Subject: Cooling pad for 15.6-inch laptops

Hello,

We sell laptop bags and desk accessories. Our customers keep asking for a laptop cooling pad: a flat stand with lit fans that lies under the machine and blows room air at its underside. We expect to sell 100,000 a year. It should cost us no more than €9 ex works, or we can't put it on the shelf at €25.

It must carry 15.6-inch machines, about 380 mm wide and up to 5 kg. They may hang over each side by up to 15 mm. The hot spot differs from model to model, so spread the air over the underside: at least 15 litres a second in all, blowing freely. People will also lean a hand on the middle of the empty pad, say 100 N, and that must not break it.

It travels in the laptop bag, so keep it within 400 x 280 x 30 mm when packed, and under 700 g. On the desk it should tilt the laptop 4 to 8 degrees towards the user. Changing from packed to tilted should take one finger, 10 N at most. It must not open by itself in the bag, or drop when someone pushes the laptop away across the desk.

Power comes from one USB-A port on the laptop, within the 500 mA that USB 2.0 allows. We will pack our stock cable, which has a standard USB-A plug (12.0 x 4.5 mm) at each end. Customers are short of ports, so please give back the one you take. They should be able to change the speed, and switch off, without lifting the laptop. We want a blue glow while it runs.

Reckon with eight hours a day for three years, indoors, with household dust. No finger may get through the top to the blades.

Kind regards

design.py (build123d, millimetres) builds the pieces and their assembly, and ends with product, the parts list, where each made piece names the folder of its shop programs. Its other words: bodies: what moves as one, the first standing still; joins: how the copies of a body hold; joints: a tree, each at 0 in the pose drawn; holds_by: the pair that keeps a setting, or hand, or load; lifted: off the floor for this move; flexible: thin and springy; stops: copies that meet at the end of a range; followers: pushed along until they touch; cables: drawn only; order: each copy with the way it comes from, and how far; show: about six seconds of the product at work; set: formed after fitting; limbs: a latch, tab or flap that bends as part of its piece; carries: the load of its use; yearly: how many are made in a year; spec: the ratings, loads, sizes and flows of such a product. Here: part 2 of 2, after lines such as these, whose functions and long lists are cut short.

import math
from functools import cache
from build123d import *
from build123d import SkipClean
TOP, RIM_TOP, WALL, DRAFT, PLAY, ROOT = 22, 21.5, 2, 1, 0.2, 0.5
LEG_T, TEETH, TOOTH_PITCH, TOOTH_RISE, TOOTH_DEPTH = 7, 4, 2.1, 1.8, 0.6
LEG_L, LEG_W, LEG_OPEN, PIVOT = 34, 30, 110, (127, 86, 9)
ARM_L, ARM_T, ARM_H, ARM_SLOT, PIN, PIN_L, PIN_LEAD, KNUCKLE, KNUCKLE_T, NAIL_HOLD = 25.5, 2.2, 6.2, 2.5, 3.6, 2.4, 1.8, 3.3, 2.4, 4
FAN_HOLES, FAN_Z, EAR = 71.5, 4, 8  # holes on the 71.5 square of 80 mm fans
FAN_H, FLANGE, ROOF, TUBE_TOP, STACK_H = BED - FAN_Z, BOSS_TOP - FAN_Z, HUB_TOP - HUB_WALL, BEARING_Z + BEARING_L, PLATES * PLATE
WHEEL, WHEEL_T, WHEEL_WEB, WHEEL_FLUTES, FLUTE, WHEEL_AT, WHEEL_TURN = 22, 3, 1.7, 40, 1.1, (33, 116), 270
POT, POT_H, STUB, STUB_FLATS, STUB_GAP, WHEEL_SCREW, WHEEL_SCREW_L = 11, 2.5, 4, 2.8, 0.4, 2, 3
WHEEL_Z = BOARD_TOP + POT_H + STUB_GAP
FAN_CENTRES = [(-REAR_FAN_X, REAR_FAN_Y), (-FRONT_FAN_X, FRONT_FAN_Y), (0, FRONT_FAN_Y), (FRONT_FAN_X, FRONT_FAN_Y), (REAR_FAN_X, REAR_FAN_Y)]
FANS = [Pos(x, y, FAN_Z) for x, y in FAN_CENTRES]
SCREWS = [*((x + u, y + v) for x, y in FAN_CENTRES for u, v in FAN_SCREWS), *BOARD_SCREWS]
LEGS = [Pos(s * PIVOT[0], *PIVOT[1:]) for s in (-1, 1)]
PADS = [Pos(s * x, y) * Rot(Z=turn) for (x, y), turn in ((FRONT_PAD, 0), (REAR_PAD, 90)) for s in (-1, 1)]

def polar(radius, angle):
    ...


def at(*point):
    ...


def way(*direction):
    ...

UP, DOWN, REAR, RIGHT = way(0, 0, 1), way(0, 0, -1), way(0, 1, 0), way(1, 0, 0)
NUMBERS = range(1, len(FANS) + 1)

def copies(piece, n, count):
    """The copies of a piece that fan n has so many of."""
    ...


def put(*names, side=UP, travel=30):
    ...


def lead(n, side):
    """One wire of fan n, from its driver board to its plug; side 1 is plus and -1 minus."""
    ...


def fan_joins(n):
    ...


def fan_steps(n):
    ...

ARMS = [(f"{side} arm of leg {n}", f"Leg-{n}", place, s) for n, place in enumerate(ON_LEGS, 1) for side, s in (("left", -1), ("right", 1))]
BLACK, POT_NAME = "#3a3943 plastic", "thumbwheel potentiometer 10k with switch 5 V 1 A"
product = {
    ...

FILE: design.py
    "pieces": {
        "Tray": {"folder": "tray", "material": "ABS", "finish": BLACK},
        "Mesh": {"folder": "mesh", "material": "steel DC01", "finish": "#3c3b44 paint", "set": True},
        "Badge": {"folder": "badge", "material": "PC", "finish": "#24232b plastic"},
        "Leg": {"folder": "leg", "material": "ABS", "finish": BLACK},
        "Foot pad": {"folder": "foot_pad", "material": "rubber", "finish": "black rubber"},
        "Fan frame": {"folder": "fan_frame", "material": "PBT-GF30", "finish": BLACK},
        "Impeller": {"folder": "impeller", "material": "SAN", "finish": "#6cb8ff plastic"},
        "Shaft": {"folder": "shaft", "material": "stainless steel 420", "finish": "stainless steel"},
        "Magnet sleeve": {"folder": "magnet_sleeve", "material": "galvanised steel DX51D", "finish": "zinc steel"},
        "Lamination": {"folder": "lamination", "material": "electrical steel M400-50A", "finish": "steel"},
        "Bobbin": {"folder": "bobbin", "material": "PA6", "finish": "white plastic"},
        "Driver board": {"folder": "driver_board", "material": "FR4"},
        "Retaining washer": {"folder": "retaining_washer", "material": "PP", "finish": "white plastic", "flexible": True},
        "Bearing seal": {"folder": "bearing_seal", "material": "PET", "finish": "black plastic"},
        "Control board": {"folder": "control_board", "material": "FR4"},
        "Thumbwheel": {"folder": "thumbwheel", "material": "ABS", "finish": BLACK},
        "Sleeve bearing": {"bought": "oiled sintered bronze bush 2 x 5 x 7", "material": "sintered bronze", "finish": "bronze"},
        "Ring magnet": {"bought": "bonded ferrite ring magnet 24 x 22 x 7, four poles", "material": "ferrite", "finish": "dark grey plastic", "grams": 1.8},
        "Winding": {"bought": "enamelled copper wire 0.075 mm, two phases of 50 ohm", "material": "copper", "finish": "copper", "grams": 1},
        "Terminal pin": {"bought": "tinned square pin 0.64 x 6.5", "material": "brass C260", "finish": "tin"},
        "Thrust washer": {"bought": "NYLON M2"},
        "Potentiometer": {"bought": POT_NAME, "finish": "zinc steel", "grams": 1},
        "Potentiometer rotor": {"bought": POT_NAME, "material": "brass C360", "finish": "brass", "grams": 0.3,
                                "threads": [{"male": False, "d": WHEEL_SCREW, "pitch": 0.4, "from": [0, 0, WHEEL_WEB - PLAY], "to": [0, 0, WHEEL_WEB - WHEEL_SCREW_L - 0.7]}]},
        "Fan header": {"bought": "JST PH header B2B-PH-K, 2 A", "material": "PA6", "finish": "white plastic"},
        "Fan plug": {"bought": "JST PH plug PHR-2 with crimp contacts, 2 A", "material": "PA6", "finish": "white plastic"},
        "Wheel screw": {"bought": "ISO7045 M2x3"},
        "Screw": {"bought": "TAPPING 2.2x6.5"}},
    "bodies": {"frame": ["Tray-1"], "left leg": ["Leg-1"], "right leg": ["Leg-2"], "wheel": ["Thumbwheel-1", "Potentiometer rotor-1", "Wheel screw-1"],
               **{f"rotor {n}": [f"{piece}-{n}" for piece in ("Impeller", "Shaft", "Magnet sleeve", "Ring magnet", "Retaining washer")] for n in NUMBERS}},
    "joins": [["Mesh-1", "Tray-1", "stake"], ["Badge-1", "Mesh-1", "glue"], ["Potentiometer-1", "Control board-1", "solder"],
              *([pad, "Tray-1", "glue"] for pad in copies("Foot pad", 1, len(PADS))), *(join for n in NUMBERS for join in fan_joins(n))],
    "joints": [*({"name": f"fan {n}", "type": "hinge", "on": "frame", "moves": f"rotor {n}", "at": at(*FAN_CENTRES[n - 1], FAN_Z + TUBE_TOP), "axis": UP} for n in NUMBERS),
               *({"name": name, "type": "hinge", "on": "frame", "moves": name, "at": at(*place.position), "axis": RIGHT, "range": [-LEG_OPEN, 0],
                  "lifted": True, "holds_by": [f"Leg-{n}", "Tray-1"]} for n, name, place in zip((1, 2), ("left leg", "right leg"), LEGS)),
               {"name": "speed", "type": "hinge", "on": "frame", "moves": "wheel", "at": at(*WHEEL_AT, WHEEL_Z), "axis": UP, "range": [0, WHEEL_TURN],
                "holds_by": ["Potentiometer-1", "Potentiometer rotor-1"]}],
    "stops": [{"joint": name, "at": angle, "between": [f"Leg-{n}", "Tray-1"]} for n, name in ((1, "left leg"), (2, "right leg")) for angle in (-LEG_OPEN, 0)],
    "limbs": [{"name": name, "of": leg, "box": [[s * LEG_W / 2 - ARM_T - 1, PLAY - ARM_L, -LEG_T], [s * LEG_W / 2 + ARM_T + 1, LEG_T, LEG_T]], "range": [0, 5],
               "at": list((place * Pos(s * (LEG_W - ARM_T) / 2, -ARM_L)).position), "axis": way(0, *polar(s, LEG_OPEN + 90))} for name, leg, place, s in ARMS],
    "followers": [{"joint": name, "between": [name, "Tray-1"], "toward": -1} for name, leg, place, s in ARMS],
    "cables": [lead(n, side) for n in NUMBERS for side in (1, -1)],

    "order": [*map(fan_steps, NUMBERS),
              {"group": "control", "steps": [{"put": ["Control board-1"]}, put(*copies("Fan header", 1, len(FANS))), put("Potentiometer-1", "Potentiometer rotor-1"),
                                             put("Thumbwheel-1"), put("Wheel screw-1")]},
              {"put": ["Tray-1"]}, put("Leg-1", "Leg-2", side=way(0, *polar(-1, LEG_OPEN))),
              {"put": ["@control"], "path": [way(0, 0, 0.3), way(0, -4.5, 0), way(0, 0, 30)]}, *(put(f"@fan {n}") for n in NUMBERS),
              put(*copies("Screw", 1, len(SCREWS))), put(*copies("Fan plug", 1, len(FANS))), put("Mesh-1"), put("Badge-1"), put(*copies("Foot pad", 1, len(PADS)), side=DOWN)],
    "show": [{"move": {"speed": WHEEL_TURN}, "seconds": 1}, {"light": True, "seconds": 0.5}, {"move": {f"fan {n}": 1440 for n in NUMBERS}, "seconds": 4.5, "steady": True}],
    "carries": [{"on": ["Mesh-1"], "newtons": 50}],
    "spec": {"volts": 5, "watts": 2.4, "grams": 610},
}
